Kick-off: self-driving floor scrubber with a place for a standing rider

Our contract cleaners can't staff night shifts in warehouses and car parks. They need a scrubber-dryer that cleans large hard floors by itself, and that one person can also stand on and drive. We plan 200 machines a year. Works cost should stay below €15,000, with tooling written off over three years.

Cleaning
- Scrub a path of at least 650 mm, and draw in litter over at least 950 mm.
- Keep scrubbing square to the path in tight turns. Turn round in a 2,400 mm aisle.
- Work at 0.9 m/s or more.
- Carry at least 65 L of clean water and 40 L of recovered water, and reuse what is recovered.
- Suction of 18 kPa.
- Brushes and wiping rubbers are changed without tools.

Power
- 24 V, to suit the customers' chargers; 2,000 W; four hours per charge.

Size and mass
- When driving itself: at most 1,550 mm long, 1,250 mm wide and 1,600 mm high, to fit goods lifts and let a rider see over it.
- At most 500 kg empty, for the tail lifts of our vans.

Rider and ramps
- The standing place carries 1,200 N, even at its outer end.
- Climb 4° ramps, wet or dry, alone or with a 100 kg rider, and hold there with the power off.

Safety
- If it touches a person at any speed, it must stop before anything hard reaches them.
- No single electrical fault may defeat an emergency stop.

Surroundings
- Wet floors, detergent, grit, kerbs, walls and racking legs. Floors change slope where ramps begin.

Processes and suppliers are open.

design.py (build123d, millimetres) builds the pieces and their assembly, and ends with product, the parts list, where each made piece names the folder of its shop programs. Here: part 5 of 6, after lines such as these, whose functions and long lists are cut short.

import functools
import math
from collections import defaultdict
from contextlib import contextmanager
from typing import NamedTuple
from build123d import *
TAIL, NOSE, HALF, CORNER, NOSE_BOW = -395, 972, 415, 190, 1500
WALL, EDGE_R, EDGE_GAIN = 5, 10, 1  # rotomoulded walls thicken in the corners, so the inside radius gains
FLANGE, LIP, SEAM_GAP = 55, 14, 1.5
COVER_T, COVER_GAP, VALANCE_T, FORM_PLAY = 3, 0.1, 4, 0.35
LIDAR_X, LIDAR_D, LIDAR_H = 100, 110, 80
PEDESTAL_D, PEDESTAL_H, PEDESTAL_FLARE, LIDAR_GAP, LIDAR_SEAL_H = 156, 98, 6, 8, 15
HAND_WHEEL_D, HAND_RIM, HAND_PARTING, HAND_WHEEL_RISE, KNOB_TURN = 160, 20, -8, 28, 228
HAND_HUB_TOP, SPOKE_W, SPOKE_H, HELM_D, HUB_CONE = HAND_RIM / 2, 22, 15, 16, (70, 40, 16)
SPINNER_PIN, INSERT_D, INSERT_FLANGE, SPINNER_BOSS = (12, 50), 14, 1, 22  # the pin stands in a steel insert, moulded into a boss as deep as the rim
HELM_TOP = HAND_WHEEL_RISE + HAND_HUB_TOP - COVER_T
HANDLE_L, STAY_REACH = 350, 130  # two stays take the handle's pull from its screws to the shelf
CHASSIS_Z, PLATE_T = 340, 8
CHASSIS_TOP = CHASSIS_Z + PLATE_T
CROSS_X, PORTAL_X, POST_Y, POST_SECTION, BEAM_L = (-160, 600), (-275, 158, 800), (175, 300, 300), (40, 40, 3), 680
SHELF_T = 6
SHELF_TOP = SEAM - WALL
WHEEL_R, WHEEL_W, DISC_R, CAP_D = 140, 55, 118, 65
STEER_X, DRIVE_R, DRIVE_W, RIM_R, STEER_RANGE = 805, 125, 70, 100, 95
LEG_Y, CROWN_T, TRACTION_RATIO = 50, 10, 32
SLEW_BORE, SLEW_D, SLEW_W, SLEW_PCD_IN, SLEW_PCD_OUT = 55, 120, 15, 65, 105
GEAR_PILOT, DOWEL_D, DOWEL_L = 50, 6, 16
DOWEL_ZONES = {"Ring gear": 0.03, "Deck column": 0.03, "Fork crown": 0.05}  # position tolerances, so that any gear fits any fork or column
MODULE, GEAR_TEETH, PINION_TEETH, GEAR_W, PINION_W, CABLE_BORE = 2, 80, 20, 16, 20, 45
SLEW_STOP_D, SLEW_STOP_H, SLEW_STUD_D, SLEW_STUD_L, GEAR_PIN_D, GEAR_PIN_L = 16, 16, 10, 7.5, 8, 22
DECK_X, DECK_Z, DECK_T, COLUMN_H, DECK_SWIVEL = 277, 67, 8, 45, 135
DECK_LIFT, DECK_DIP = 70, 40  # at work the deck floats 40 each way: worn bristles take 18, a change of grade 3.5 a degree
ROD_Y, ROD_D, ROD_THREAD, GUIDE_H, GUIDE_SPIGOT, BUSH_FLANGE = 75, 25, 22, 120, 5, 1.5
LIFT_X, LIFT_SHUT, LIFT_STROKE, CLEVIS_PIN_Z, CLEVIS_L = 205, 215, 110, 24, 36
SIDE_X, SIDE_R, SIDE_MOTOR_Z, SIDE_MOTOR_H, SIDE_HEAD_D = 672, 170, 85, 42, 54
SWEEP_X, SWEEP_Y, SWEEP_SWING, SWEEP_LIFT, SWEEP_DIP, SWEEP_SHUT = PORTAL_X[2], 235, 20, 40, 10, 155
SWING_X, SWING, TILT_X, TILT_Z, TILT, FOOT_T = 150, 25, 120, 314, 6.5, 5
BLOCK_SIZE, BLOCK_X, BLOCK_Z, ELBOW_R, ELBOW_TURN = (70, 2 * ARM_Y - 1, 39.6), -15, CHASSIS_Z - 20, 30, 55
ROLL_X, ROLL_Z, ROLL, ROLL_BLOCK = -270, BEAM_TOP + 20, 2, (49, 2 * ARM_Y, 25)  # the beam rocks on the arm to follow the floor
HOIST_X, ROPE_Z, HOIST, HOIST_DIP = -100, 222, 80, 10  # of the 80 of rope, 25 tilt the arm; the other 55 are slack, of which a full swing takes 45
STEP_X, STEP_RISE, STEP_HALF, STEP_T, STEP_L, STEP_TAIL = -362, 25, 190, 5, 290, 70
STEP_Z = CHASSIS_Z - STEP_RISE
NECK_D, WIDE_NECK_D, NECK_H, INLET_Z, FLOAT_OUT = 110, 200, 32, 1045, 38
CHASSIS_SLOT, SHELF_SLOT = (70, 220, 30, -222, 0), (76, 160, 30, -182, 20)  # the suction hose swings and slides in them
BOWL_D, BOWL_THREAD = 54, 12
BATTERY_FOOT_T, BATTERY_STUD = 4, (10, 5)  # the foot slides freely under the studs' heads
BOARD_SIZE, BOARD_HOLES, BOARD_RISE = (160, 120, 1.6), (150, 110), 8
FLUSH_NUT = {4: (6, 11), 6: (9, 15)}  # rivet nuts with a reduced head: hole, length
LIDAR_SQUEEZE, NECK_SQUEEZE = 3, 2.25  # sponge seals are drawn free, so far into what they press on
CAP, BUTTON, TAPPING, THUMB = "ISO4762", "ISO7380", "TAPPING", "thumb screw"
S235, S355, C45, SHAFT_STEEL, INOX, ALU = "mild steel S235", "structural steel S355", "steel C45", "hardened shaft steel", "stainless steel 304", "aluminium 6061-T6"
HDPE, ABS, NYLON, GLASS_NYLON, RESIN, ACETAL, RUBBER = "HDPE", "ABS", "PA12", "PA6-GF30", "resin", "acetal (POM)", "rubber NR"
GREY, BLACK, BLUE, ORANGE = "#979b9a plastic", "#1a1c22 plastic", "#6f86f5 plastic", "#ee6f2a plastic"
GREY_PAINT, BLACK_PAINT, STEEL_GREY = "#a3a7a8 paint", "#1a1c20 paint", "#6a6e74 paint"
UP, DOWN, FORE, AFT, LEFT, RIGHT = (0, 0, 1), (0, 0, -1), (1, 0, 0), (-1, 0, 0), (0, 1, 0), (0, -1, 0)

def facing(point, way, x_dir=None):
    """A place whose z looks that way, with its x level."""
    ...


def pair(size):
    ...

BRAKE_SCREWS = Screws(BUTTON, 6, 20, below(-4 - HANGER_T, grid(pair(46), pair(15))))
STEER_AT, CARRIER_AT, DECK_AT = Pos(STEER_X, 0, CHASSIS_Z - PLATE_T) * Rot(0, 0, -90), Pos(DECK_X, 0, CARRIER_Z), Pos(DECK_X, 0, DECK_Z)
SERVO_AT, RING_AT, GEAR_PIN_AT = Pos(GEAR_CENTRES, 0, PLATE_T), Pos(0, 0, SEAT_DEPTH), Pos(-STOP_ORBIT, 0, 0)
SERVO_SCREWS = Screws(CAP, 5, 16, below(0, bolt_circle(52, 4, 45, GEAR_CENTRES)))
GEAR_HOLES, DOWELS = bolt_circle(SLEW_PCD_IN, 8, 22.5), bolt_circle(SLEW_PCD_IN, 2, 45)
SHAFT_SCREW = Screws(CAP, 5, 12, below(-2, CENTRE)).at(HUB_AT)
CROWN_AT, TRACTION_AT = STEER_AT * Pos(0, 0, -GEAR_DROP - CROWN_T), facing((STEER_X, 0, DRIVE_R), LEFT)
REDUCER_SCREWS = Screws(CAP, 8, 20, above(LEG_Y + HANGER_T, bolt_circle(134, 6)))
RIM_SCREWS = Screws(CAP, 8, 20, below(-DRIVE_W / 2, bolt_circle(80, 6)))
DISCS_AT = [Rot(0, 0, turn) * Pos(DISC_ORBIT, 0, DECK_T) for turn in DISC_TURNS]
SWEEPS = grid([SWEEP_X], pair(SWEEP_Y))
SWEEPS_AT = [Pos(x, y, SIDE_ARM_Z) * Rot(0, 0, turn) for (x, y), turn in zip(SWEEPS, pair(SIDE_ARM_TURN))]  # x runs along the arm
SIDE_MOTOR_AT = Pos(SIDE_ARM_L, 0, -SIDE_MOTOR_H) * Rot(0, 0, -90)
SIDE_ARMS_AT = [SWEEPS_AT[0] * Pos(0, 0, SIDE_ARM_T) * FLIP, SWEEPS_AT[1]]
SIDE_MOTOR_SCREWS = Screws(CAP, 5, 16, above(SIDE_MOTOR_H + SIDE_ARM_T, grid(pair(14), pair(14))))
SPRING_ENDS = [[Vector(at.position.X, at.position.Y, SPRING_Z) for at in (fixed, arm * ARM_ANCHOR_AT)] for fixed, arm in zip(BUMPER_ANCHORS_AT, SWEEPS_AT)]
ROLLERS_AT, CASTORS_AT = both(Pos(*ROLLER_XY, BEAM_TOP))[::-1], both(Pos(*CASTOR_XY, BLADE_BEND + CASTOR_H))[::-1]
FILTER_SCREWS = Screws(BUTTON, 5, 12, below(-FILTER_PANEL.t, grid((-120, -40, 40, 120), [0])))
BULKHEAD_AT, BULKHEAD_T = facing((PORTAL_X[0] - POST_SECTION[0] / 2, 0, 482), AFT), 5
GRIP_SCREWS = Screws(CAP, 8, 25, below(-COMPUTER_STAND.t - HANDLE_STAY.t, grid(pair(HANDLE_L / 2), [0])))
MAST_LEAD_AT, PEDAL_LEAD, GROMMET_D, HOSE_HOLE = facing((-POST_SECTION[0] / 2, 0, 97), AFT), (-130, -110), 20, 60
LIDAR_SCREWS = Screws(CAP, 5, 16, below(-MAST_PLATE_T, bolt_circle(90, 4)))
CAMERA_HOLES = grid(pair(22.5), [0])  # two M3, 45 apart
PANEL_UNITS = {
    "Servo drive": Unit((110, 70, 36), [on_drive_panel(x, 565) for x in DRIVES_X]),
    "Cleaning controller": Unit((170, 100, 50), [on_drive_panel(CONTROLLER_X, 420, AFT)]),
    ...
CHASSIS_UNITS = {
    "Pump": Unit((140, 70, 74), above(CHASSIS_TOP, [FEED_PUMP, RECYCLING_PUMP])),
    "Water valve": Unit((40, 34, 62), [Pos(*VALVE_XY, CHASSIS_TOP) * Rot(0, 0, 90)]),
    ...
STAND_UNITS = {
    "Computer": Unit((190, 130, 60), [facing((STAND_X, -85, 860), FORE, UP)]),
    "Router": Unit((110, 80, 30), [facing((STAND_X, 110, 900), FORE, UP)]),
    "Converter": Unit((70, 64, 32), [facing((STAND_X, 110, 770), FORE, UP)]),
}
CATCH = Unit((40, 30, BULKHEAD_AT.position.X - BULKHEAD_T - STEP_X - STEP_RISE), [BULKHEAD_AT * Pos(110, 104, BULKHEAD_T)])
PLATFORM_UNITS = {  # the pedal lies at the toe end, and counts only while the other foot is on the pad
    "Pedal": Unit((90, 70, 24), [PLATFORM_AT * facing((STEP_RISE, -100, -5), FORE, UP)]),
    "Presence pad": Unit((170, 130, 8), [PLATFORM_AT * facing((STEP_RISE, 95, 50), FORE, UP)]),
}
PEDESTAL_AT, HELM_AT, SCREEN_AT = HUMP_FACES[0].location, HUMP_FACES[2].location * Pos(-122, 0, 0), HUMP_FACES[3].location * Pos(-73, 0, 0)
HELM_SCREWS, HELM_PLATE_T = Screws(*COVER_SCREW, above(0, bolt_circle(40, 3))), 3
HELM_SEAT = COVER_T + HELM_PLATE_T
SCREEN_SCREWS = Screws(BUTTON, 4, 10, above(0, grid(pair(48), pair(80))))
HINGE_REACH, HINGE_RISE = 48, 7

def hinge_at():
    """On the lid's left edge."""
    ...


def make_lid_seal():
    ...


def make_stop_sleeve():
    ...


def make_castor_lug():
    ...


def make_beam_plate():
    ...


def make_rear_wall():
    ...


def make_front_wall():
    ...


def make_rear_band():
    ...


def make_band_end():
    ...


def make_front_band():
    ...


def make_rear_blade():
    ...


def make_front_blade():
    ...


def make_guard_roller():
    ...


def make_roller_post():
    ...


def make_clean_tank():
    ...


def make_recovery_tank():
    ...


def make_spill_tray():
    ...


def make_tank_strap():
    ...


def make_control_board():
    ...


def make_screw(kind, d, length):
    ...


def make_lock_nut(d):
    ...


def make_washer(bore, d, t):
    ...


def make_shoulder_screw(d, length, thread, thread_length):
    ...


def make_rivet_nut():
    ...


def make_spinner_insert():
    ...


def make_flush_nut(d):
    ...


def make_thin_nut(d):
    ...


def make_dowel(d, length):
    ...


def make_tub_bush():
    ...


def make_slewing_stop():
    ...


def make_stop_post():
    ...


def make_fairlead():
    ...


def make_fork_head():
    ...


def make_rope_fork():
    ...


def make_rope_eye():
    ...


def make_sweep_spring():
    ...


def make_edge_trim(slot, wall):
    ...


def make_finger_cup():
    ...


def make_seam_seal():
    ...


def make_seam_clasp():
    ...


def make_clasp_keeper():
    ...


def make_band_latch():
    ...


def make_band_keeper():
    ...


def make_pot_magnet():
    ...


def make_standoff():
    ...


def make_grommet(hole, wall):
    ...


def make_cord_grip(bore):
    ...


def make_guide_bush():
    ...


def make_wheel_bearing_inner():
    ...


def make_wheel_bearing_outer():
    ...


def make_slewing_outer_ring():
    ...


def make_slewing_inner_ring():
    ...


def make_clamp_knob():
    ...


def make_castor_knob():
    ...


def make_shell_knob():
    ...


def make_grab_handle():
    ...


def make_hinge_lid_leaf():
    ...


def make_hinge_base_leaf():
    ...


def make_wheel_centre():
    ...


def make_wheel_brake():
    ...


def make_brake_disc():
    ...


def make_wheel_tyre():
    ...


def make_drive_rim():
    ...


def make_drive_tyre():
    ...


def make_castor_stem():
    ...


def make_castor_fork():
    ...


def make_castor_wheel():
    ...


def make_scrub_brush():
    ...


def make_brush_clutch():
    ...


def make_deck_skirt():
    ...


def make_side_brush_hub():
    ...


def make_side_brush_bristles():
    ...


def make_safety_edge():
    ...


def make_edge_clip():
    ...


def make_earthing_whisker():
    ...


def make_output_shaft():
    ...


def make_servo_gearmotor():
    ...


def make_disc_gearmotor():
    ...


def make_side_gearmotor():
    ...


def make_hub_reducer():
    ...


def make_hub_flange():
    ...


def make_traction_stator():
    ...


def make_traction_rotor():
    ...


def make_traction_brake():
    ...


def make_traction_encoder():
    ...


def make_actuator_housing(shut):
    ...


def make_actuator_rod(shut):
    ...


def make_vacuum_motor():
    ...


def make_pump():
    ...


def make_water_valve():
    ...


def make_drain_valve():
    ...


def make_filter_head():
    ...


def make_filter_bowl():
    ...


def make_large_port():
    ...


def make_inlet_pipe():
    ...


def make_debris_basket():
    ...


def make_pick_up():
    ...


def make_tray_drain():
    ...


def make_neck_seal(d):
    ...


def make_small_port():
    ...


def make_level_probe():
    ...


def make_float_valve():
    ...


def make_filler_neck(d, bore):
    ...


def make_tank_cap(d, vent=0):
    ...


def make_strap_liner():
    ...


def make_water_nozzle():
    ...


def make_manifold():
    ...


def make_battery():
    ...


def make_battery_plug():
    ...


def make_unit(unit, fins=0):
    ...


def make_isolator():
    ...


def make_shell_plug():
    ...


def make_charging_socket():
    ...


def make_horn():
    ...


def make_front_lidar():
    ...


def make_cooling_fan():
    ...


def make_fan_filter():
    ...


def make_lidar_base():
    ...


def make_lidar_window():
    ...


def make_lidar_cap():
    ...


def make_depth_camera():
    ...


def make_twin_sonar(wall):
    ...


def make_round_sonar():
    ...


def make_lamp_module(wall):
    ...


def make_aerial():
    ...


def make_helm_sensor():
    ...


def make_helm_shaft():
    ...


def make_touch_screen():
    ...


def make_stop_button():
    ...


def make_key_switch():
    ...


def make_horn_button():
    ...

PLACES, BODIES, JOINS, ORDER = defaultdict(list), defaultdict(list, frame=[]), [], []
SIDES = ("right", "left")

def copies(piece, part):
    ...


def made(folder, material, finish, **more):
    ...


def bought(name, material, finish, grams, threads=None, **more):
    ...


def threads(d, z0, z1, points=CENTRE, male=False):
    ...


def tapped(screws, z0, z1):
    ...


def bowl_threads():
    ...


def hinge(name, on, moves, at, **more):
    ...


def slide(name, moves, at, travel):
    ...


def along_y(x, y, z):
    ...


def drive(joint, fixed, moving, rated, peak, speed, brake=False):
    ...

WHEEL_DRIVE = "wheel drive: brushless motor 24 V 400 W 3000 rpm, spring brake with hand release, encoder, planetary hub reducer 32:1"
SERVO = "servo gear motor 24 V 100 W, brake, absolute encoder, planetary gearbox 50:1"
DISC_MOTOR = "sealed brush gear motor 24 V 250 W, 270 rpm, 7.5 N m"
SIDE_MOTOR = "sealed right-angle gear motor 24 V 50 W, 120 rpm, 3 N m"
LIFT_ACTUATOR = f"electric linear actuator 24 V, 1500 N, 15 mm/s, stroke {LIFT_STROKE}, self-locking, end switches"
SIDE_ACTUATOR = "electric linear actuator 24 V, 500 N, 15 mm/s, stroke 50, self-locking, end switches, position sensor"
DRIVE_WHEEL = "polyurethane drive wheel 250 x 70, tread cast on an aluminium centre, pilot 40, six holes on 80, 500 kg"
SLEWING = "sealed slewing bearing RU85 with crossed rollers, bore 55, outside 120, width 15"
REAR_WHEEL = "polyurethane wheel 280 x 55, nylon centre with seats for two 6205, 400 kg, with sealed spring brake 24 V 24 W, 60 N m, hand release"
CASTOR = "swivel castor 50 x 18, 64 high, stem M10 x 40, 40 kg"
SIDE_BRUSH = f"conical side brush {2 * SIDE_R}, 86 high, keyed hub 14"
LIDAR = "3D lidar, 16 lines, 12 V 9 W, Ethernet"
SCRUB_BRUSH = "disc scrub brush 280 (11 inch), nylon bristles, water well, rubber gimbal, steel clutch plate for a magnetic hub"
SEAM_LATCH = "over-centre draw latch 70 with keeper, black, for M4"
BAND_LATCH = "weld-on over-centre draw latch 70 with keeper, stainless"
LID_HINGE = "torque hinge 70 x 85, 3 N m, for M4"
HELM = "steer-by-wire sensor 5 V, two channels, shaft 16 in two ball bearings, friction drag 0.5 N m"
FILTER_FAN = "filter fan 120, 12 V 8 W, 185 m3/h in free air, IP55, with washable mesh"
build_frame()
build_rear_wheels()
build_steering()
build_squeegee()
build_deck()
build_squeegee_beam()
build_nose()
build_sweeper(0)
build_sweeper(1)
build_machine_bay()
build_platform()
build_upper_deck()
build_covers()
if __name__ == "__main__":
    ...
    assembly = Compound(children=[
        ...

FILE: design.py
        *copies("Castor lug", make_castor_lug()),  # Castor lug
        *copies("Beam plate", make_beam_plate()),  # Beam plate
        *copies("Rear wall", make_rear_wall()),  # Rear wall
        *copies("Rear band", make_rear_band()),  # Rear band
        *copies("Band end", make_band_end()),  # Band end
        *copies("Rear blade", make_rear_blade()),  # Rear blade
        *copies("Front wall", make_front_wall()),  # Front wall
        *copies("Front band", make_front_band()),  # Front band
        *copies("Front blade", make_front_blade()),  # Front blade
        *copies("Guard roller", make_guard_roller()),  # Guard roller
        *copies("Roller post", make_roller_post()),  # Roller post
        *copies("Clean tank", make_clean_tank()),  # Clean tank
        *copies("Recovery tank", make_recovery_tank()),  # Recovery tank
        *copies("Tank strap", make_tank_strap()),  # Tank strap
        *copies("Spill tray", make_spill_tray()),  # Spill tray
        *copies("Control board", make_control_board()),  # Control board
        *copies("Stop sleeve", make_stop_sleeve()),  # Stop sleeve
        *copies("Wheel centre", make_wheel_centre()),  # Wheel centre
        *copies("Wheel tyre", make_wheel_tyre()),  # Wheel tyre
        *copies("Brake disc", make_brake_disc()),  # Brake disc
        *copies("Wheel brake", make_wheel_brake()),  # Wheel brake
        *copies("Wheel bearing inner", make_wheel_bearing_inner()),  # Wheel bearing inner
        *copies("Wheel bearing outer", make_wheel_bearing_outer()),  # Wheel bearing outer
        *copies("Slewing outer ring", make_slewing_outer_ring()),  # Slewing outer ring
        *copies("Slewing inner ring", make_slewing_inner_ring()),  # Slewing inner ring
        *copies("Servo gearmotor", make_servo_gearmotor()),  # Servo gearmotor
        *copies("Servo shaft", make_output_shaft()),  # Servo shaft
        *copies("Disc gearmotor", make_disc_gearmotor()),  # Disc gearmotor
        *copies("Disc shaft", make_output_shaft()),  # Disc shaft
        *copies("Side gearmotor", make_side_gearmotor()),  # Side gearmotor
        *copies("Side shaft", make_output_shaft()),  # Side shaft
        *copies("Hub reducer", make_hub_reducer()),  # Hub reducer
        *copies("Hub flange", make_hub_flange()),  # Hub flange
        *copies("Traction stator", make_traction_stator()),  # Traction stator
        *copies("Traction rotor", make_traction_rotor()),  # Traction rotor
        *copies("Traction brake", make_traction_brake()),  # Traction brake
        *copies("Traction encoder", make_traction_encoder()),  # Traction encoder
        *copies("Drive rim", make_drive_rim()),  # Drive rim
        *copies("Drive tyre", make_drive_tyre()),  # Drive tyre
        *copies("Lift actuator", make_actuator_housing(LIFT_SHUT)),  # Lift actuator
        *copies("Lift rod", make_actuator_rod(LIFT_SHUT)),  # Lift rod
        *copies("Hoist actuator", make_actuator_housing(LIFT_SHUT)),  # Hoist actuator
        *copies("Hoist rod", make_actuator_rod(LIFT_SHUT)),  # Hoist rod
        *copies("Side lift actuator", make_actuator_housing(SWEEP_SHUT)),  # Side lift actuator
        *copies("Side lift rod", make_actuator_rod(SWEEP_SHUT)),  # Side lift rod
        *copies("Fork head", make_fork_head()),  # Fork head
        *copies("Rope fork", make_rope_fork()),  # Rope fork
        *copies("Rope eye", make_rope_eye()),  # Rope eye
        *copies("Sweep spring", make_sweep_spring()),  # Sweep spring
        *copies("Spring anchor", make_shoulder_screw(6, 30, 5, 8)),  # Spring anchor
        *copies("Stop post", make_stop_post()),  # Stop post
        *copies("Fairlead", make_fairlead()),  # Fairlead
        *copies("Dowel", make_dowel(DOWEL_D, DOWEL_L)),  # Dowel
        *copies("Gear pin", make_dowel(GEAR_PIN_D, GEAR_PIN_L)),  # Gear pin
        *copies("Slewing stop", make_slewing_stop()),  # Slewing stop
        *copies("Guide bush", make_guide_bush()),  # Guide bush
        *copies("Tank stop", make_washer(6.6, 20, 24)),  # Tank stop
        *copies("Pot magnet", make_pot_magnet()),  # Pot magnet
        *copies("Scrub brush", make_scrub_brush()),  # Scrub brush
        *copies("Brush clutch", make_brush_clutch()),  # Brush clutch
        *copies("Deck skirt", make_deck_skirt()),  # Deck skirt
        *copies("Side brush hub", make_side_brush_hub()),  # Side brush hub
        *copies("Side brush bristles", make_side_brush_bristles()),  # Side brush bristles
        *copies("Water nozzle", make_water_nozzle()),  # Water nozzle
        *copies("Manifold", make_manifold()),  # Manifold
        *copies("Castor stem", make_castor_stem()),  # Castor stem
        *copies("Castor fork", make_castor_fork()),  # Castor fork
        *copies("Castor wheel", make_castor_wheel()),  # Castor wheel
        *copies("Castor knob", make_castor_knob()),  # Castor knob
        *copies("Clamp knob", make_clamp_knob()),  # Clamp knob
        *copies("Band latch", make_band_latch()),  # Band latch
        *copies("Band keeper", make_band_keeper()),  # Band keeper
        *copies("Seam clasp", make_seam_clasp()),  # Seam clasp
        *copies("Clasp keeper", make_clasp_keeper()),  # Clasp keeper
        *copies("Shell knob", make_shell_knob()),  # Shell knob
        *copies("Tub bush", make_tub_bush()),  # Tub bush
        *copies("Seam seal", make_seam_seal()),  # Seam seal
        *copies("Lidar seal", make_washer(LIDAR_D - 2 * LIDAR_SQUEEZE, LIDAR_D + 2 * LIDAR_GAP, LIDAR_SEAL_H)),  # Lidar seal
        *copies("Finger cup", make_finger_cup()),  # Finger cup
        *copies("Safety edge", make_safety_edge()),  # Safety edge
        *copies("Edge clip", make_edge_clip()),  # Edge clip
        *copies("Earthing whisker", make_earthing_whisker()),  # Earthing whisker
        *copies("Swing pin", make_shoulder_screw(16, 40, 12, 18)),  # Swing pin
        *copies("Tilt pin", make_shoulder_screw(12, 60, 10, 16)),  # Tilt pin
        *copies("Slot bush", make_washer(10.1, 14, 6)),  # Slot bush
        *copies("Magnetic catch", make_unit(CATCH)),  # Magnetic catch
        *copies("Platform pin", make_shoulder_screw(12, 8, 10, 10)),  # Platform pin
        *copies("Pedal", make_unit(PLATFORM_UNITS["Pedal"])),  # Pedal
        *copies("Presence pad", make_unit(PLATFORM_UNITS["Presence pad"])),  # Presence pad
        *copies("Battery", make_battery()),  # Battery
        *copies("Battery plug", make_battery_plug()),  # Battery plug
        *copies("Battery stud", make_shoulder_screw(*BATTERY_STUD, 8, 8)),  # Battery stud
        *copies("Servo drive", make_unit(PANEL_UNITS["Servo drive"], 6)),  # Servo drive
        *copies("Cleaning controller", make_unit(PANEL_UNITS["Cleaning controller"], 8)),  # Cleaning controller
        *copies("Main contactor", make_unit(PANEL_UNITS["Main contactor"])),  # Main contactor

        *copies("Main fuse", make_unit(PANEL_UNITS["Main fuse"])),  # Main fuse
        *copies("Fuse box", make_unit(PANEL_UNITS["Fuse box"])),  # Fuse box
        *copies("Converter", make_unit(STAND_UNITS["Converter"], 6)),  # Converter
        *copies("Computer", make_unit(STAND_UNITS["Computer"], 10)),  # Computer
        *copies("Router", make_unit(STAND_UNITS["Router"], 5)),  # Router
        *copies("Cooling fan", make_cooling_fan()),  # Cooling fan
        *copies("Fan filter", make_fan_filter()),  # Fan filter
        *copies("Shell plug", make_shell_plug()),  # Shell plug
        *copies("Inertial unit", make_unit(CHASSIS_UNITS["Inertial unit"])),  # Inertial unit
        *copies("Horn", make_horn()),  # Horn
        *copies("Isolator", make_isolator()),  # Isolator
        *copies("Charging socket", make_charging_socket()),  # Charging socket
        *copies("Front lidar", make_front_lidar()),  # Front lidar
        *copies("Lidar base", make_lidar_base()),  # Lidar base
        *copies("Lidar window", make_lidar_window()),  # Lidar window
        *copies("Lidar cap", make_lidar_cap()),  # Lidar cap
        *copies("Depth camera", make_depth_camera()),  # Depth camera
        *copies("Twin sonar", make_twin_sonar(WALL)),  # Twin sonar
        *copies("Grey sonar", make_twin_sonar(WALL)),  # Grey sonar
        *copies("Panel sonar", make_twin_sonar(COVER_T)),  # Panel sonar
        *copies("Round sonar", make_round_sonar()),  # Round sonar
        *copies("Front lamp", make_lamp_module(WALL)),  # Front lamp
        *copies("Rear lamp", make_lamp_module(COVER_T)),  # Rear lamp
        *copies("Aerial", make_aerial()),  # Aerial
        *copies("Helm sensor", make_helm_sensor()),  # Helm sensor
        *copies("Helm shaft", make_helm_shaft()),  # Helm shaft
        *copies("Spinner pin", make_shoulder_screw(*SPINNER_PIN, 10, 16)),  # Spinner pin
        *copies("Spinner insert", make_spinner_insert()),  # Spinner insert
        *copies("Touch screen", make_touch_screen()),  # Touch screen
        *copies("Stop button", make_stop_button()),  # Stop button
        *copies("Key switch", make_key_switch()),  # Key switch
        *copies("Horn button", make_horn_button()),  # Horn button
        *copies("Vacuum motor", make_vacuum_motor()),  # Vacuum motor
        *copies("Pump", make_pump()),  # Pump
        *copies("Water valve", make_water_valve()),  # Water valve
        *copies("Drain valve", make_drain_valve()),  # Drain valve
        *copies("Filter head", make_filter_head()),  # Filter head
        *copies("Filter bowl", make_filter_bowl()),  # Filter bowl
        *copies("Large port", make_large_port()),  # Large port
        *copies("Small port", make_small_port()),  # Small port
        *copies("Inlet pipe", make_inlet_pipe()),  # Inlet pipe
        *copies("Pick-up", make_pick_up()),  # Pick-up
        *copies("Debris basket", make_debris_basket()),  # Debris basket
        *copies("Tray drain", make_tray_drain()),  # Tray drain
        *copies("Level probe", make_level_probe()),  # Level probe
        *copies("Float valve", make_float_valve()),  # Float valve
        *copies("Filler neck", make_filler_neck(NECK_D, 98)),  # Filler neck
        *copies("Wide neck", make_filler_neck(WIDE_NECK_D, 176)),  # Wide neck
        *copies("Neck seal", make_neck_seal(NECK_D)),  # Neck seal
        *copies("Wide neck seal", make_neck_seal(WIDE_NECK_D)),  # Wide neck seal
        *copies("Sealed cap", make_tank_cap(WIDE_NECK_D)),  # Sealed cap
        *copies("Vented cap", make_tank_cap(NECK_D, 4)),  # Vented cap
        *copies("Strap liner", make_strap_liner()),  # Strap liner
        *copies("Flush nut M4", make_flush_nut(4)),  # Flush nut M4
        *copies("Flush nut M6", make_flush_nut(6)),  # Flush nut M6
        *copies("Ring nut M22", make_washer(22, 28, 6)),  # Ring nut M22
        *copies("Ring nut M16", make_washer(16, 22, 4)),  # Ring nut M16
        *copies("Thin nut M12", make_thin_nut(12)),  # Thin nut M12
        *copies("Thin nut M10", make_thin_nut(10)),  # Thin nut M10
        *copies("Chassis grommet", make_grommet(HOSE_HOLE, PLATE_T)),  # Chassis grommet
        *copies("Lead grommet", make_grommet(GROMMET_D, PLATE_T)),  # Lead grommet
        *copies("Drain grommet", make_grommet(HOSE_HOLE, BULKHEAD_T)),  # Drain grommet
        *copies("Chassis trim", make_edge_trim(CHASSIS_SLOT, PLATE_T)),  # Chassis trim
        *copies("Shelf trim", make_edge_trim(SHELF_SLOT, SHELF_T)),  # Shelf trim
        *copies("Bulkhead grommet", make_grommet(GROMMET_D, BULKHEAD_T)),  # Bulkhead grommet
        *copies("Grab handle", make_grab_handle()),  # Grab handle
        *copies("Hinge lid leaf", make_hinge_lid_leaf()),  # Hinge lid leaf
        *copies("Hinge base leaf", make_hinge_base_leaf()),  # Hinge base leaf
        *copies("Rivet nut", make_rivet_nut()),  # Rivet nut
        *copies("Standoff", make_standoff()),  # Standoff
        *copies("Washer M10", make_washer(10.5, 30, 4)),  # Washer M10
        *copies("Washer M8", make_washer(8.4, 24, 2)),  # Washer M8
        *copies("Shaft washer", make_washer(5.3, 22, 2)),  # Shaft washer
        *copies("Lock nut M10", make_lock_nut(10)),  # Lock nut M10
        *copies("Lock nut M4", make_lock_nut(4)),  # Lock nut M4
        *copies("Cable grommet", make_grommet(GROMMET_D, POST_SECTION[2])),  # Cable grommet
        *copies("Hose grommet", make_grommet(HOSE_HOLE, SHELF_T)),  # Hose grommet
        *copies("Shelf grommet", make_grommet(GROMMET_D, SHELF_T)),  # Shelf grommet
        *copies("Cord grip", make_cord_grip(6)),  # Cord grip
        *copies("Tube grip", make_cord_grip(10)),  # Tube grip
        *copies("Lid seal", make_lid_seal()),  # Lid seal
        *copies("Button screw M4x10", make_screw(BUTTON, 4, 10)),  # Button screw M4x10
        *copies("Button screw M4x14", make_screw(BUTTON, 4, 14)),  # Button screw M4x14
        *copies("Button screw M4x16", make_screw(BUTTON, 4, 16)),  # Button screw M4x16
        *copies("Button screw M5x8", make_screw(BUTTON, 5, 8)),  # Button screw M5x8
        *copies("Button screw M5x10", make_screw(BUTTON, 5, 10)),  # Button screw M5x10
        *copies("Button screw M5x12", make_screw(BUTTON, 5, 12)),  # Button screw M5x12
        *copies("Button screw M6x8", make_screw(BUTTON, 6, 8)),  # Button screw M6x8
        *copies("Button screw M6x10", make_screw(BUTTON, 6, 10)),  # Button screw M6x10
        *copies("Button screw M6x12", make_screw(BUTTON, 6, 12)),  # Button screw M6x12
        *copies("Button screw M6x14", make_screw(BUTTON, 6, 14)),  # Button screw M6x14
        *copies("Button screw M6x20", make_screw(BUTTON, 6, 20)),  # Button screw M6x20
        *copies("Button screw M8x50", make_screw(BUTTON, 8, 50)),  # Button screw M8x50
        *copies("Button screw M10x20", make_screw(BUTTON, 10, 20)),  # Button screw M10x20
        *copies("Cap screw M3x6", make_screw(CAP, 3, 6)),  # Cap screw M3x6
        *copies("Cap screw M3x8", make_screw(CAP, 3, 8)),  # Cap screw M3x8
        *copies("Cap screw M4x50", make_screw(CAP, 4, 50)),  # Cap screw M4x50
        *copies("Cap screw M5x12", make_screw(CAP, 5, 12)),  # Cap screw M5x12
        *copies("Cap screw M5x16", make_screw(CAP, 5, 16)),  # Cap screw M5x16
        *copies("Cap screw M5x40", make_screw(CAP, 5, 40)),  # Cap screw M5x40
        *copies("Cap screw M5x80", make_screw(CAP, 5, 80)),  # Cap screw M5x80
        *copies("Cap screw M6x14", make_screw(CAP, 6, 14)),  # Cap screw M6x14
        *copies("Cap screw M6x16", make_screw(CAP, 6, 16)),  # Cap screw M6x16
        *copies("Cap screw M6x25", make_screw(CAP, 6, 25)),  # Cap screw M6x25
        *copies("Cap screw M6x30", make_screw(CAP, 6, 30)),  # Cap screw M6x30
        *copies("Cap screw M8x12", make_screw(CAP, 8, 12)),  # Cap screw M8x12
        *copies("Cap screw M8x16", make_screw(CAP, 8, 16)),  # Cap screw M8x16
        *copies("Cap screw M8x20", make_screw(CAP, 8, 20)),  # Cap screw M8x20
        *copies("Cap screw M8x25", make_screw(CAP, 8, 25)),  # Cap screw M8x25
        *copies("Cap screw M10x20", make_screw(CAP, 10, 20)),  # Cap screw M10x20
        *copies("Cap screw M10x25", make_screw(CAP, 10, 25)),  # Cap screw M10x25
        *copies("Cap screw M10x45", make_screw(CAP, 10, 45)),  # Cap screw M10x45
        *copies("Tapping screw 4.2x16", make_screw(TAPPING, 4.2, 16)),  # Tapping screw 4.2x16
        *copies("Thumb screw M5x12", make_screw(THUMB, 5, 12)),  # Thumb screw M5x12
    ])
    product = {
        "name": "Autonomous floor scrubber",
        "yearly": 200,
        "pieces": {
            "Tub": made("tub", HDPE, BLACK),
            "Shell": made("shell", HDPE, GREY),
            "Right panel": made("right_panel", ABS, GREY),
            "Left panel": made("left_panel", ABS, GREY),
            "Console": made("console", ABS, GREY),
            "Lid": made("lid", ABS, GREY),
            "Door": made("door", ABS, BLACK),
            "Valance": made("valance", ABS, BLACK),
            "Side skirt": made("side_skirt", RUBBER, "black rubber"),
            "Skirt strip": made("skirt_strip", INOX, "stainless steel"),
            "Spinner": made("spinner", NYLON, GREY_PAINT),
            "Hub cone": made("hub_cone", NYLON, GREY_PAINT),
            "Hinge pad": made("hinge_pad", NYLON, GREY_PAINT),
            "Pedestal": made("pedestal", ABS, GREY),
            "Hand wheel": made("hand_wheel", GLASS_NYLON, GREY),
            "Gear guard": made("gear_guard", ABS, BLACK),
            "Helm plate": made("helm_plate", INOX, "stainless steel"),
            "Grip pocket": made("grip_pocket", ABS, BLACK),
            "Right cradle": made("right_cradle", NYLON, GREY_PAINT),
            "Left cradle": made("left_cradle", NYLON, GREY_PAINT),
            "Camera bezel": made("camera_bezel", NYLON, BLACK),
            "Suction elbow": made("suction_elbow", NYLON, BLACK),
            "Hub cap": made("hub_cap", NYLON, "#3a3d42 plastic"),
            "Front lens": made("front_lens", RESIN, BLUE),
            "Rear lens": made("rear_lens", RESIN, BLUE),
            "Chassis plate": made("chassis_plate", S235, BLACK_PAINT),
            "Side rail": made("side_rail", S235, BLACK_PAINT),
            "Nose rail": made("nose_rail", S235, BLACK_PAINT),
            "Cross member": made("cross_member", S235, BLACK_PAINT),
            "Post": made("post", S235, BLACK_PAINT),
            "Shelf beam": made("shelf_beam", S235, BLACK_PAINT),
            "Wheel hanger": made("wheel_hanger", S235, BLACK_PAINT),
            "Platform lug": made("platform_lug", S235, BLACK_PAINT),
            "Platform": made("platform", S235, BLACK_PAINT),
            "Shelf": made("shelf", S235, BLACK_PAINT),
            "Bulkhead": made("bulkhead", S235, BLACK_PAINT),
            "Drive panel": made("drive_panel", S235, "zinc steel"),
            "Filter panel": made("filter_panel", S235, BLACK_PAINT),
            "Computer stand": made("computer_stand", S235, BLACK_PAINT),
            "Handle stay": made("handle_stay", S235, BLACK_PAINT),
            "Camera bracket": made("camera_bracket", S235, BLACK_PAINT),
            "Mast foot": made("mast_foot", S235, BLACK_PAINT),
            "Mast tube": made("mast_tube", S235, BLACK_PAINT),
            "Mast head": made("mast_head", S235, BLACK_PAINT),
            "Plug arm": made("plug_arm", S235, BLACK_PAINT),
            "Stub axle": made("stub_axle", C45, "zinc steel"),
            "Bearing spacer": made("bearing_spacer", C45, "zinc steel"),
            "Steering plate": made("steering_plate", S235, BLACK_PAINT),
            "Ring gear": made("ring_gear", C45, "blackened steel"),
            "Pinion": made("pinion", C45, "blackened steel"),
            "Fork crown": made("fork_crown", S355, BLACK_PAINT),
            "Fork leg": made("fork_leg", S355, BLACK_PAINT),
            "Deck plate": made("deck_plate", INOX, "stainless steel"),
            "Deck column": made("deck_column", ALU, "aluminium"),
            "Brush hub": made("brush_hub", ALU, "aluminium"),
            "Carrier plate": made("carrier_plate", S235, BLACK_PAINT),
            "Lift ear": made("lift_ear", INOX, "stainless steel"),
            "Guide rod": made("guide_rod", SHAFT_STEEL, "chrome"),
            "Guide housing": made("guide_housing", ALU, "aluminium"),
            "Lift tower": made("lift_tower", S235, BLACK_PAINT),
            "Clevis": made("clevis", ALU, "aluminium"),
            "Side brush arm": made("side_brush_arm", S235, "zinc steel"),
            "Sweep rod": made("sweep_rod", SHAFT_STEEL, "chrome"),
            "Sweep hub": made("sweep_hub", ACETAL, "black plastic"),
            "Slot post": made("slot_post", INOX, "stainless steel"),
            "Bumper plate": made("bumper_plate", S235, STEEL_GREY),
            "Bumper band": made("bumper_band", S235, STEEL_GREY),
            "Bumper arm": made("bumper_arm", S235, BLACK_PAINT),
            "Pivot block": made("pivot_block", ACETAL, "black plastic"),
            "Squeegee arm": made("squeegee_arm", S235, BLACK_PAINT),
            "Arm foot": made("arm_foot", S235, BLACK_PAINT),
            "Roll block": made("roll_block", S235, BLACK_PAINT),
            "Roll lug": made("roll_lug", S235, BLACK_PAINT),
            "Castor lug": made("castor_lug", INOX, "stainless steel"),
            "Beam plate": made("beam_plate", INOX, "stainless steel"),
            "Rear wall": made("rear_wall", INOX, "stainless steel"),
            "Rear band": made("rear_band", INOX, "stainless steel"),
            "Band end": made("band_end", INOX, "stainless steel"),
            "Rear blade": made("rear_blade", RUBBER, "#c8475a rubber"),
            "Front wall": made("front_wall", INOX, "stainless steel"),
            "Front band": made("front_band", INOX, "stainless steel"),
            "Front blade": made("front_blade", RUBBER, "#c8475a rubber"),
            "Guard roller": made("guard_roller", ACETAL, ORANGE),
            "Roller post": made("roller_post", INOX, "stainless steel"),
            "Clean tank": made("clean_tank", HDPE, "#dfe6ea plastic"),
            "Recovery tank": made("recovery_tank", HDPE, "#55606a plastic"),
            "Tank strap": made("tank_strap", INOX, "stainless steel"),
            "Spill tray": made("spill_tray", ABS, BLACK),
            "Control board": made("control_board", "FR4", "green"),
            "Stop sleeve": made("stop_sleeve", ALU, "aluminium"),
            "Wheel centre": bought(REAR_WHEEL, "PA6", "#a4a7ad plastic", 1300),
            "Wheel tyre": bought(REAR_WHEEL, "polyurethane", "#34363a rubber", 1150),
            "Brake disc": bought(REAR_WHEEL, "steel", "zinc steel", 700),
            "Wheel brake": bought(REAR_WHEEL, "steel", "black paint", 2600, tapped(BRAKE_SCREWS, -4, 7)),
            "Wheel bearing inner": {"bought": "BEARING 6205"},
            "Wheel bearing outer": {"bought": "BEARING 6205"},
            "Slewing outer ring": bought(SLEWING, "bearing steel", "ground steel", 600),
            "Slewing inner ring": bought(SLEWING, "bearing steel", "ground steel", 400, threads(5, -SLEW_W, 0, GEAR_HOLES)),
            "Servo gearmotor": bought(SERVO, "aluminium and steel", "black paint", 2100, tapped(SERVO_SCREWS.within(SERVO_AT), 0, 11)),
            "Servo shaft": bought(SERVO, "steel", "ground steel", 98, tapped(SHAFT_SCREW, -42.5, -30)),
            "Disc gearmotor": bought(DISC_MOTOR, "aluminium and steel", "black paint", 3900),
            "Disc shaft": bought(DISC_MOTOR, "stainless steel", "ground steel", 98, tapped(SHAFT_SCREW, -42.5, -30)),
            "Side gearmotor": bought(SIDE_MOTOR, "aluminium and steel", "aluminium", 1400, tapped(SIDE_MOTOR_SCREWS, SIDE_MOTOR_H, SIDE_MOTOR_H - 10)),
            "Side shaft": bought(SIDE_MOTOR, "stainless steel", "ground steel", 98, tapped(SHAFT_SCREW, -42.5, -30)),
            "Hub reducer": bought(WHEEL_DRIVE, "steel", "grey paint", 4300, tapped(REDUCER_SCREWS, LEG_Y, LEG_Y - 10)),
            "Hub flange": bought(WHEEL_DRIVE, "steel", "ground steel", 1350, tapped(RIM_SCREWS, -23, -12.1)),
            "Traction stator": bought(WHEEL_DRIVE, "aluminium and steel", "black paint", 2400),
            "Traction rotor": bought(WHEEL_DRIVE, "steel", "ground steel", 1200),
            "Traction brake": bought(WHEEL_DRIVE, "steel", "zinc steel", 750),
            "Traction encoder": bought(WHEEL_DRIVE, "PBT", "black plastic", 40),
            "Drive rim": bought(DRIVE_WHEEL, "aluminium", "aluminium", 2700),
            "Drive tyre": bought(DRIVE_WHEEL, "polyurethane", "#8c2f24 rubber", 1500),
            "Lift actuator": bought(LIFT_ACTUATOR, "aluminium and zinc", "aluminium", 900),
            "Lift rod": bought(LIFT_ACTUATOR, "stainless steel", "chrome", 280),
            "Hoist actuator": bought(LIFT_ACTUATOR, "aluminium and zinc", "aluminium", 900),
            "Hoist rod": bought(LIFT_ACTUATOR, "stainless steel", "chrome", 280),
            "Side lift actuator": bought(SIDE_ACTUATOR, "aluminium and zinc", "aluminium", 780),
            "Side lift rod": bought(SIDE_ACTUATOR, "stainless steel", "chrome", 200),
            "Fork head": bought("fork head for a 20 eye and a 10 pin, stud M12 x 18", "steel", "zinc steel", 130, threads(12, 0, -18, male=True)),
            "Rope fork": bought("swaged fork terminal for 3 mm wire rope, jaw 20, pin 10, stainless", "stainless steel", "stainless steel", 95),
            "Rope eye": bought("thimble for a 12 pin with pressed ferrule, for 3 mm wire rope, stainless", "stainless steel", "stainless steel", 20),
            "Sweep spring": bought("extension spring 2.2 x 16, free length 100 between hooks, 2.5 N/mm, stainless", "stainless steel", "stainless steel", 45),
            "Spring anchor": bought("shoulder screw 6 x 30, M5, stainless", "stainless steel", "stainless steel", 10, threads(5, 0, -8, male=True)),
            "Stop post": bought("stop pin 25 x 50, stud M12, stainless", "stainless steel", "stainless steel", 200, threads(12, 0, -PLATE_T, male=True)),
            "Fairlead": bought("bell-mouthed rope guide, stud M12, for 3 mm wire rope", "bronze", "bronze", 18, threads(12, 0, PLATE_T, male=True)),
            "Dowel": {"bought": "ISO2338 6x16"},
            "Gear pin": bought("hardened dowel pin 8 m6 x 22, ISO 8734", "steel", "steel", 9),
            "Slewing stop": bought("stop pin 16 x 16, stud M10, hardened and tempered", "steel", "blackened steel", 29, threads(SLEW_STUD_D, 0, -SLEW_STUD_L, male=True)),
            "Guide bush": bought("flanged plain bush 25 x 28 x 21.5, flange 35, plastic", "acetal", "#d8d2b0 plastic", 5),
            "Tank stop": bought("nylon spacer 20 x 24, bore 6.6", "PA6", "black plastic", 8),
            "Pot magnet": bought("pot magnet 16 x 6, stud M6 x 10, 30 N, nickel plated", "neodymium magnet", "nickel", 11, threads(6, 0, -10, male=True)),
            "Scrub brush": bought(SCRUB_BRUSH, "PP and PA6", "#24262b plastic", 700),
            "Brush clutch": bought(SCRUB_BRUSH, "steel and PP", "zinc steel", 270),
            "Deck skirt": bought("clip-on splash skirt, EPDM edge profile with steel clips", "rubber EPDM", "black rubber", 380),
            "Side brush hub": bought(SIDE_BRUSH, "PP", "#6d7075 plastic", 130),
            "Side brush bristles": bought(SIDE_BRUSH, "PA6", "#17181b plastic", 300),
            "Water nozzle": bought("push-in elbow, stud M12, for 8 mm tube", "acetal", "white plastic", 10, threads(12, 0, -14, male=True)),
            "Manifold": bought("push-in manifold, one 10 mm tube to three of 8", "PBT", "black plastic", 35),
            "Castor stem": bought(CASTOR, "stainless steel", "stainless steel", 45, threads(10, 0, 40, male=True)),
            "Castor fork": bought(CASTOR, "stainless steel", "stainless steel", 60),
            "Castor wheel": bought(CASTOR, "PP", "#2a2c30 plastic", 30),
            "Castor knob": bought("star knob 40, tapped through M10", "PA6", "black plastic", 25, threads(10, 0, 26)),
            "Clamp knob": bought("star knob 50 with stainless stud M8 x 15", "PA6", ORANGE, 35, threads(8, 0, -15, male=True)),
            "Band latch": bought(BAND_LATCH, "stainless steel", "stainless steel", 40),
            "Band keeper": bought(BAND_LATCH, "stainless steel", "stainless steel", 10),
            "Seam clasp": bought(SEAM_LATCH, "zinc", "black paint", 55),
            "Clasp keeper": bought(SEAM_LATCH, "zinc", "black paint", 20),
            "Shell knob": bought("star knob 32 with collar and stainless stud M6 x 25", "PA6", "black plastic", 18, threads(6, 0, -25, male=True)),
            "Tub bush": bought("flanged spacer 8 x 5.2, flange 20, for M6, stainless", "stainless steel", "stainless steel", 5),
            "Seam seal": bought("EPDM sponge angle seal 9 x 6, cut to length", "foam", "black rubber", 14),
            "Lidar seal": bought("self-adhesive soft sponge strip 15 x 11, cut to length", "foam", GREY, 8),
            "Finger cup": bought("closed rubber grommet, 24 deep, for a 108 x 28 slot in a 5 mm wall", "rubber EPDM", "black rubber", 30),
            "Safety edge": bought("air-pressure safety edge 26 with switch, 24 V, 2 NC, one with a series resistor 8k2", "rubber EPDM", "#3b3e44 rubber", 520),
            "Edge clip": bought("spring clip 8 wide for a 26 profile, stainless", "stainless steel", "stainless steel", 4),
            "Earthing whisker": bought("antistatic whisker, stud M5", "stainless steel", "blackened steel", 8, threads(5, 0, 7, male=True)),
            "Swing pin": bought("shoulder screw 16 x 40, M12, ISO 7379, stainless", "stainless steel", "stainless steel", 110, threads(12, 0, -18, male=True)),
            "Tilt pin": bought("shoulder screw 12 x 60, M10, ISO 7379, stainless", "stainless steel", "stainless steel", 78, threads(10, 0, -16, male=True)),
            "Slot bush": bought("bronze bush 10 x 14 x 6", "bronze", "bronze", 4),
            "Magnetic catch": bought("magnetic door catch, 37 high, rubber faced, 60 N on steel", "steel and ferrite", "black plastic", 130),
            "Platform pin": bought("shoulder screw 12 x 8, M10, 12.9, zinc flake", "steel", "zinc steel", 28, threads(10, 0, -10, male=True)),
            "Pedal": bought("Hall accelerator pedal 5 V, two channels, spring return, IP67", "PA6", "black plastic", 220),
            "Presence pad": bought("foot pad switch 170 x 130, non-slip, normally open, IP67", "PA6", "black plastic", 240),
            "Battery": bought("LiFePO4 battery 24 V (8 cells, 25.6 V) 314 Ah in a steel case, with protection board (BMS), thermistors, 150 A fuse and touch-proof socket", "steel and cells", "#2f4f7f paint", 65000),
            "Battery plug": bought("latching two-pole power plug 175 A with pull handle, for 25 mm2", "PC", "#b03028 plastic", 190),
            "Battery stud": bought("shoulder screw 10 x 5, M8, stainless", "stainless steel", "stainless steel", 14, threads(8, 0, -8, male=True)),
            "Servo drive": bought("servo drive 24 V, 25 A, 60 A peak, CAN, safe torque off, forward enable, brake output", "aluminium", "black paint", 380),
            "Cleaning controller": bought("ten-channel motor controller 24 V 100 A for brushes, vacuum and actuators, enable input, CAN", "aluminium", "aluminium", 1200),
            "Main contactor": bought("contactor 24 V 150 A with mirror contact, precharge relay and resistor", "PBT", "black plastic", 430),
            "Main fuse": bought("fuse 125 A in a covered holder", "PBT", "#b03028 plastic", 140),
            "Fuse box": bought("covered fuse box with two feeds: 10 A, 10 A; 15 A, 15 A, 40 A", "PBT", "black plastic", 120),
            "Converter": bought("DC-DC converter 24 V to 12 V 10 A", "aluminium", "aluminium", 280),
            "Computer": bought("fanless navigation computer 12 V 60 W", "aluminium", "black paint", 2200),
            "Router": bought("4G and Wi-Fi router with Ethernet switch, 12 V 6 W", "aluminium", "aluminium", 320),
            "Cooling fan": bought(FILTER_FAN, "PBT", "black plastic", 260),
            "Fan filter": bought(FILTER_FAN, "PP", "black plastic", 30),
            "Shell plug": bought("modular plug and socket with lever, IP65, surface housing: 42 poles, 2 x USB 3, display, coaxial", "PBT", "grey plastic", 320),
            "Inertial unit": bought("inertial measuring unit 5 V, USB", "aluminium", "#c06020 paint", 50),
            "Horn": bought("electronic horn 24 V 12 W, 100 dB, IP67", "ABS", "black plastic", 160),
            "Isolator": bought("battery isolator switch 200 A", "PBT", "#b03028 plastic", 210),
            "Charging socket": bought("charging socket 24 V 160 A, touch-proof, spring flap IP67, with a 2 NC switch that the plug opens", "PBT", "grey plastic", 240),
            "Front lidar": bought("2D lidar 12 V 4 W, Ethernet", "PC", "black plastic", 250),
            "Lidar base": bought(LIDAR, "aluminium", "aluminium", 400, tapped(LIDAR_SCREWS, 0, 10)),
            "Lidar window": bought(LIDAR, "PC", "#1d4f86 plastic", 350),
            "Lidar cap": bought(LIDAR, "aluminium", "aluminium", 120),
            "Depth camera": bought("stereo depth camera 5 V 2 W, USB 3", "aluminium", "black paint", 60, threads(3, 0, 6, CAMERA_HOLES)),
            "Twin sonar": bought("twin ultrasonic sensor 12 V, black, with gasket, snaps into hole 20, wall 5", "PBT", "#2b2d33 plastic", 25),
            "Grey sonar": bought("twin ultrasonic sensor 12 V, grey, with gasket, snaps into hole 20, wall 5", "PBT", "#b9bcba plastic", 25),
            "Panel sonar": bought("twin ultrasonic sensor 12 V, grey, with gasket, snaps into hole 20, wall 3", "PBT", "#b9bcba plastic", 25),
            "Round sonar": bought("ultrasonic sensor 12 V, with gasket, snaps into hole 20, wall 5", "PBT", "#2b2d33 plastic", 15),
            "Front lamp": bought("blue LED module 24 V 1 W, snaps into hole 12, wall 5", "PC", "white plastic", 6),
            "Rear lamp": bought("blue LED module 24 V 1 W, snaps into hole 12, wall 3", "PC", "white plastic", 6),
            "Aerial": bought("4G stub aerial, snaps into hole 12, wall 3", "PA6", "black plastic", 12),
            "Helm sensor": bought(HELM, "aluminium", "black paint", 300, tapped(HELM_SCREWS, -HELM_SEAT, -17)),
            "Helm shaft": bought(HELM, "stainless steel", "stainless steel", 115, threads(5, HELM_TOP, HELM_TOP - 11)),
            "Spinner pin": bought("shoulder screw 12 x 50, M10, ISO 7379, stainless", "stainless steel", "stainless steel", 69, threads(10, 0, -16, male=True)),
            "Spinner insert": bought("knurled mould-in insert M10, 14 x 18, flanged, stainless", "stainless steel", "stainless steel", 12, threads(10, INSERT_FLANGE, HAND_PARTING - HAND_HUB_TOP)),
            "Touch screen": bought("touch screen 6.5 inch, 12 V 5 W", "glass and aluminium", "#101216 plastic", 380, tapped(SCREEN_SCREWS, -COVER_T, -13)),
            "Stop button": bought("low mushroom stop button for a 22 hole in walls to 8, twist release, 2 NC", "PA6", "#c8201c plastic", 45, threads(22, 0, -16, male=True)),
            "Key switch": bought("key switch 16 mm, 24 V 2 A", "zinc", "chrome", 30, threads(16, 0, -12, male=True)),
            "Horn button": bought("flush push button 16 mm, normally open, IP67", "stainless steel", "stainless steel", 18, threads(16, 0, -12, male=True)),
            "Vacuum motor": bought("two-stage bypass vacuum motor 24 V 500 W, 18 kPa, with silencer and rubber mounts", "steel and aluminium", "zinc steel", 3300),
            "Pump": bought("sealed diaphragm pump 24 V 40 W, 4 L/min, bypass at 2 bar", "PP and steel", "black plastic", 1300),
            "Water valve": bought("solenoid water valve 24 V 6 W, normally closed, tail 10 in, push-in 10 out", "PA6", "black plastic", 160),
            "Drain valve": bought("drain hose end with twist valve, tail 38", "PP", "grey plastic", 110),
            "Filter head": bought("four-stage filter manifold, tails 10, brass inserts M5, 6 bar", "PP", "#2456a0 plastic", 640, tapped(FILTER_SCREWS, 0, 10) + bowl_threads()),
            "Filter bowl": bought("screw filter bowl with O-ring and 5 inch cartridge, 6 bar", "SAN", "#cfd8dc plastic", 260, threads(BOWL_D, 0, BOWL_THREAD)),
            "Large port": bought("spin-weld tank fitting, hole 48, tail 38", "HDPE", "black plastic", 24),
            "Small port": bought("spin-weld tank fitting, hole 20, tail 10", "HDPE", "black plastic", 5),
            "Inlet pipe": bought("spin-weld tank fitting, hole 48, tail 38, with inner pipe cut to length and push-on 45 degree bend", "HDPE", "black plastic", 115),
            "Pick-up": bought("spin-weld tank outlet, hole 20, with standpipe strainer 0.3 mm, ball cock and tail 10", "HDPE", "black plastic", 65),
            "Debris basket": bought("strainer basket 174 x 100 with side inlet and bow handle", "PP", "#d8b830 plastic", 140),
            "Tray drain": bought("solvent-weld drain fitting, hole 14, tail 10", "ABS", "black plastic", 3),
            "Level probe": bought("capacitive level probe 5 V in its spin-weld boss 20", "HDPE", "black plastic", 70),
            "Float valve": bought("ball float shut-off with twist-off screen in its spin-weld boss 48, tail 38", "HDPE", "white plastic", 90),
            "Filler neck": bought("spin-weld filler neck 110, hole 104", "HDPE", "black plastic", 75, threads(NECK_D, NECK_H, NECK_H - 14, male=True)),
            "Wide neck": bought("spin-weld access neck 200, hole 194", "HDPE", "black plastic", 150, threads(WIDE_NECK_D, NECK_H, NECK_H - 14, male=True)),
            "Neck seal": bought("closed-cell EPDM pipe collar 110 for a 118 hole in 3 mm sheet", "foam", "black rubber", 7),
            "Wide neck seal": bought("closed-cell EPDM pipe collar 200 for a 208 hole in 3 mm sheet", "foam", "black rubber", 11),
            "Sealed cap": bought("screw cap 200 with EPDM gasket", "PP", "black plastic", 190, threads(WIDE_NECK_D, NECK_H - 12, NECK_H)),
            "Vented cap": bought("vented screw cap 110", "PP", "#2456a0 plastic", 75, threads(NECK_D, NECK_H - 12, NECK_H)),
            "Strap liner": bought("self-adhesive EPDM sponge strip 40 x 6, cut to length", "foam", "black rubber", 20),
            "Flush nut M4": bought("blind rivet nut M4, reduced head, knurled, grip 3 to 6, stainless", "stainless steel", "stainless steel", 1.4, threads(4, 0, -FLUSH_NUT[4][1])),
            "Flush nut M6": bought("blind rivet nut M6, reduced head, knurled, grip 0.5 to 3, steel", "steel", "zinc steel", 4, threads(6, 0, -FLUSH_NUT[6][1])),
            "Ring nut M22": bought("panel nut M22 x 1", "PA6", "black plastic", 2, threads(22, 0, 6)),
            "Ring nut M16": bought("panel nut M16 x 1", "brass", "nickel", 5, threads(16, 0, 4)),
            "Thin nut M12": {"bought": "ISO4035 M12"},
            "Thin nut M10": {"bought": "ISO4035 M10", "material": "stainless steel", "finish": "stainless steel"},
            "Chassis grommet": bought("rubber grommet for a 60 hole in 8 mm plate", "rubber EPDM", "black rubber", 12),
            "Lead grommet": bought("rubber grommet for a 20 hole in 8 mm plate", "rubber EPDM", "black rubber", 3),
            "Drain grommet": bought("rubber grommet for a 60 hole in 5 mm plate", "rubber EPDM", "black rubber", 9),
            "Chassis trim": bought("rubber grommet strip for 8 mm plate, cut to length", "rubber EPDM", "black rubber", 26),
            "Shelf trim": bought("rubber grommet strip for 6 mm plate, cut to length", "rubber EPDM", "black rubber", 18),
            "Bulkhead grommet": bought("rubber grommet for a 20 hole in 5 mm plate", "rubber EPDM", "black rubber", 3),
            "Grab handle": bought(f"bow handle {HANDLE_L}, tapped M8", "aluminium", "black paint", 280, tapped(GRIP_SCREWS, 3, 18)),
            "Hinge lid leaf": bought(LID_HINGE, "zinc", "grey paint", 90),
            "Hinge base leaf": bought(LID_HINGE, "zinc", "grey paint", 70),
            "Rivet nut": bought("blind rivet nut M6, large flat head, grip 3 to 6, stainless", "stainless steel", "stainless steel", 5, threads(6, SEAM_GAP, -16)),
            "Standoff": bought("hexagon standoff M3 x 8, male and female", "brass", "nickel", 1.5, threads(3, BOARD_RISE, 2) + threads(3, 0, -5, male=True)),
            "Washer M10": bought("thick washer 10.5 x 30 x 4, hardened", "steel", "zinc steel", 19),
            "Washer M8": bought("large washer ISO 7093 M8, stainless", "stainless steel", "stainless steel", 6),
            "Shaft washer": bought("shaft end washer 5.3 x 22 x 2, stainless", "stainless steel", "stainless steel", 5),
            "Lock nut M10": {"bought": "ISO7040 M10"},
            "Lock nut M4": {"bought": "ISO10511 M4"},
            "Cable grommet": bought("rubber grommet for a 20 hole in 3 mm sheet", "rubber EPDM", "black rubber", 2),
            "Hose grommet": bought("rubber grommet for a 60 hole in 6 mm plate", "rubber EPDM", "black rubber", 10),
            "Shelf grommet": bought("rubber grommet for a 20 hole in 6 mm plate", "rubber EPDM", "black rubber", 3),
            "Cord grip": bought("push-in rubber cord grip for a 15 hole and a 6 mm lead", "rubber EPDM", "black rubber", 3),
            "Tube grip": bought("push-in rubber cord grip for a 15 hole and a 10 mm tube", "rubber EPDM", "black rubber", 2),
            "Lid seal": bought("self-adhesive EPDM lip seal 14 x 10, cut to length", "rubber EPDM", "black rubber", 70),
            "Button screw M4x10": {"bought": "ISO7380 M4x10", "material": "stainless steel", "finish": "stainless steel"},
            "Button screw M4x14": {"bought": "ISO7380 M4x14", "material": "stainless steel", "finish": "blackened steel"},
            "Button screw M4x16": {"bought": "ISO7380 M4x16", "material": "stainless steel", "finish": "stainless steel"},
            "Button screw M5x8": {"bought": "ISO7380 M5x8", "material": "stainless steel", "finish": "stainless steel"},
            "Button screw M5x10": {"bought": "ISO7380 M5x10", "material": "stainless steel", "finish": "stainless steel"},
            "Button screw M5x12": {"bought": "ISO7380 M5x12", "material": "stainless steel", "finish": "stainless steel"},
            "Button screw M6x8": {"bought": "ISO7380 M6x8", "material": "stainless steel", "finish": "stainless steel"},
            "Button screw M6x10": {"bought": "ISO7380 M6x10", "material": "stainless steel", "finish": "stainless steel"},
            "Button screw M6x12": {"bought": "ISO7380 M6x12", "material": "stainless steel", "finish": "stainless steel"},
            "Button screw M6x14": {"bought": "ISO7380 M6x14", "material": "stainless steel", "finish": "stainless steel"},
            "Button screw M6x20": {"bought": "ISO7380 M6x20", "material": "stainless steel", "finish": "stainless steel"},
            "Button screw M8x50": {"bought": "ISO7380 M8x50", "material": "stainless steel", "finish": "stainless steel"},
            "Button screw M10x20": {"bought": "ISO7380 M10x20", "material": "stainless steel", "finish": "stainless steel"},
            "Cap screw M3x6": {"bought": "ISO4762 M3x6", "material": "stainless steel", "finish": "stainless steel"},
            "Cap screw M3x8": {"bought": "ISO4762 M3x8", "material": "stainless steel", "finish": "stainless steel"},
            "Cap screw M4x50": {"bought": "ISO4762 M4x50", "material": "stainless steel", "finish": "stainless steel"},
            "Cap screw M5x12": {"bought": "ISO4762 M5x12", "material": "stainless steel", "finish": "stainless steel"},
            "Cap screw M5x16": {"bought": "ISO4762 M5x16", "material": "stainless steel", "finish": "stainless steel"},
            "Cap screw M5x40": {"bought": "ISO4762 M5x40", "material": "stainless steel", "finish": "stainless steel"},
            "Cap screw M5x80": {"bought": "ISO4762 M5x80", "material": "stainless steel", "finish": "stainless steel"},
            "Cap screw M6x14": {"bought": "ISO4762 M6x14", "material": "stainless steel", "finish": "stainless steel"},
            "Cap screw M6x16": {"bought": "ISO4762 M6x16", "material": "stainless steel", "finish": "stainless steel"},
            "Cap screw M6x25": {"bought": "ISO4762 M6x25", "material": "stainless steel", "finish": "stainless steel"},
            "Cap screw M6x30": {"bought": "ISO4762 M6x30", "material": "stainless steel", "finish": "stainless steel"},
            "Cap screw M8x12": {"bought": "ISO4762 M8x12", "material": "stainless steel", "finish": "stainless steel"},
            "Cap screw M8x16": {"bought": "ISO4762 M8x16", "material": "stainless steel", "finish": "stainless steel"},
            "Cap screw M8x20": {"bought": "ISO4762 M8x20", "material": "stainless steel", "finish": "stainless steel"},
            "Cap screw M8x25": {"bought": "ISO4762 M8x25", "material": "stainless steel", "finish": "stainless steel"},
            "Cap screw M10x20": {"bought": "ISO4762 M10x20", "material": "stainless steel", "finish": "stainless steel"},
            "Cap screw M10x25": {"bought": "ISO4762 M10x25", "material": "stainless steel", "finish": "stainless steel"},
            "Cap screw M10x45": {"bought": "ISO4762 M10x45", "material": "stainless steel", "finish": "stainless steel"},
            "Tapping screw 4.2x16": {"bought": "TAPPING 4.2x16", "material": "stainless steel", "finish": "blackened steel"},
            "Thumb screw M5x12": bought("thumb screw M5 x 12, stainless with a nylon head", "stainless steel", "black plastic", 6, threads(5, 0, -12, male=True)),
        },
        "tolerances": {
            **{piece: {"features": [{"at": [x, y, 4], "position": zone} for x, y in DOWELS]} for piece, zone in DOWEL_ZONES.items()},
            "together": [["Deck plate", "Deck column"]],  # their dowels are tight in both
        },
        "bodies": dict(BODIES),
        "joins": JOINS,

        "joints": [
            hinge("steering", "frame", "fork", STEER_AT, range=pair(STEER_RANGE)),
            hinge("steering pinion", "frame", "steering pinion", STEER_AT * SERVO_AT),
            hinge("traction", "fork", "drive wheel", TRACTION_AT),
            hinge("traction rotor", "fork", "traction rotor", TRACTION_AT),
            slide("deck lift", "carrier", (DECK_X, ROD_Y, CHASSIS_TOP), [-DECK_DIP, DECK_LIFT]),
            hinge("deck swivel", "carrier", "deck", CARRIER_AT, range=pair(DECK_SWIVEL)),
            hinge("swivel pinion", "carrier", "swivel pinion", CARRIER_AT * SERVO_AT),
            *[hinge(f"disc {k + 1}", "deck", f"disc {k + 1}", DECK_AT * at) for k, at in enumerate(DISCS_AT)],
            *[slide(f"{side} side lift", f"{side} sweep rod", (*at, CHASSIS_Z), [-SWEEP_DIP, SWEEP_LIFT]) for side, at in zip(SIDES, SWEEPS)],
            *[hinge(f"{side} side swing", f"{side} sweep rod", f"{side} sweep arm", at, range=[0, SWEEP_SWING]) for side, at in zip(SIDES, SIDE_ARMS_AT)],
            *[hinge(f"{side} side brush", f"{side} sweep arm", f"{side} side brush", at * SIDE_MOTOR_AT) for side, at in zip(SIDES, SWEEPS_AT)],
            *[hinge(f"{side} wheel", "frame", f"{side} wheel", along_y(0, y, WHEEL_R)) for side, y in zip(SIDES, pair(HALF - 30))],
            hinge("squeegee swing", "frame", "pivot", Pos(SWING_X, 0, BLOCK_Z), range=pair(SWING), holds_by="load"),
            hinge("squeegee lift", "pivot", "arm", along_y(TILT_X, 0, TILT_Z), range=[-HOIST_DIP * TILT / HOIST, TILT]),
            hinge("squeegee roll", "arm", "squeegee", facing((ROLL_X, 0, ROLL_Z), FORE), range=pair(ROLL), holds_by="load", after={"squeegee hoist": HOIST / 2}),
            slide("squeegee hoist", "hoist rod", (HOIST_X, 0, SHELF_TOP + 40), [-HOIST_DIP, HOIST]),
            *[hinge(f"{side} roller", "squeegee", f"{side} roller", at * Pos(0, 0, 30)) for side, at in zip(SIDES, ROLLERS_AT)],
            *[hinge(f"{side} castor", "squeegee", f"{side} castor", at) for side, at in zip(SIDES, CASTORS_AT)],
            *[hinge(f"{side} castor wheel", f"{side} castor", f"{side} castor wheel", at) for side, at in zip(SIDES, PLACES["Castor wheel"])],
            hinge("hand wheel", "frame", "hand wheel", HELM_AT, holds_by=["Helm sensor-1", "Helm shaft-1"]),
            hinge("spinner", "hand wheel", "spinner", PLACES["Spinner"][0]),
            hinge("platform", "frame", "platform", along_y(STEP_X, 0, STEP_Z), range=[-90, 0], holds_by=["Magnetic catch-1", "Platform-1"]),
            hinge("lid", "frame", "lid", hinge_at() * facing((0, HINGE_REACH, HINGE_RISE), AFT), range=[0, 80], holds_by=["Hinge base leaf-1", "Hinge lid leaf-1"]),
        ],
        "stops": [
            {"joint": "deck lift", "at": DECK_LIFT, "between": ["Stop sleeve-1", "Guide bush-2"]},
            {"joint": "deck lift", "at": -DECK_DIP, "between": ["Washer M10-5", "Guide bush-1"]},
            *[{"joint": "platform", "at": turn, "between": ["Platform-1", "Chassis plate-1"]} for turn in (-90, 0)],
            *[{"joint": "squeegee swing", "at": turn, "between": [f"Squeegee arm-{2 - k}", f"Stop post-{k + 1}"]} for k, turn in enumerate(pair(SWING))],
            *[{"joint": "squeegee roll", "at": turn, "between": ["Arm foot-1", f"Squeegee arm-{k + 1}"]} for k, turn in enumerate(pair(ROLL))],
            *[{"joint": f"{side} side swing", "at": turn, "between": [f"Side brush arm-{k + 1}", f"Slot post-{k + 1}"]} for k, side in enumerate(SIDES) for turn in (0, SWEEP_SWING)],
        ],
        "springs": [{"copy": f"Sweep spring-{k + 1}", "from": ["frame", fixed], "to": [f"{SIDES[k]} sweep arm", moving]} for k, (fixed, moving) in enumerate(SPRING_ENDS)],
        "couples": [
            {"follows": "steering pinion", "drive": "steering", "ratio": -GEAR_TEETH / PINION_TEETH, "between": ["Pinion-1", "Ring gear-1"]},
            {"follows": "swivel pinion", "drive": "deck swivel", "ratio": -GEAR_TEETH / PINION_TEETH, "between": ["Pinion-2", "Ring gear-2"]},
            {"follows": "traction rotor", "drive": "traction", "ratio": TRACTION_RATIO, "between": ["Traction rotor-1", "Hub flange-1"], "unit": True},
            {"follows": "squeegee lift", "drive": "squeegee hoist", "ratio": TILT / HOIST, "cable": True},  # the rope's slack is spread over the stroke
        ],
        "drives": [
            drive("traction", "Traction stator-1", "Traction rotor-1", 37, 110, 505, True),
            drive("steering", "Servo gearmotor-1", "Servo shaft-1", 55, 120, 60, True),
            drive("deck swivel", "Servo gearmotor-2", "Servo shaft-2", 55, 120, 60, True),
            drive("deck lift", "Lift actuator-1", "Lift rod-1", 1500, 1500, 15, True),  # the actuators' "brake" is their self-locking screw
            drive("squeegee hoist", "Hoist actuator-1", "Hoist rod-1", 1500, 1500, 15, True),
            *[drive(f"disc {k}", f"Disc gearmotor-{k}", f"Disc shaft-{k}", 7.5, 15, 1620) for k in (1, 2, 3)],
            *[drive(f"{side} side brush", f"Side gearmotor-{k + 1}", f"Side shaft-{k + 1}", 3, 6, 720) for k, side in enumerate(SIDES)],
            *[drive(f"{side} side lift", f"Side lift actuator-{k + 1}", f"Side lift rod-{k + 1}", 500, 500, 15, True) for k, side in enumerate(SIDES)],
        ],
        "rolls": {"along": FORE, "wheels": [["traction", "Drive tyre-1"], ["right wheel", "Wheel tyre-1"], ["left wheel", "Wheel tyre-2"]], "driven_by": "traction"},
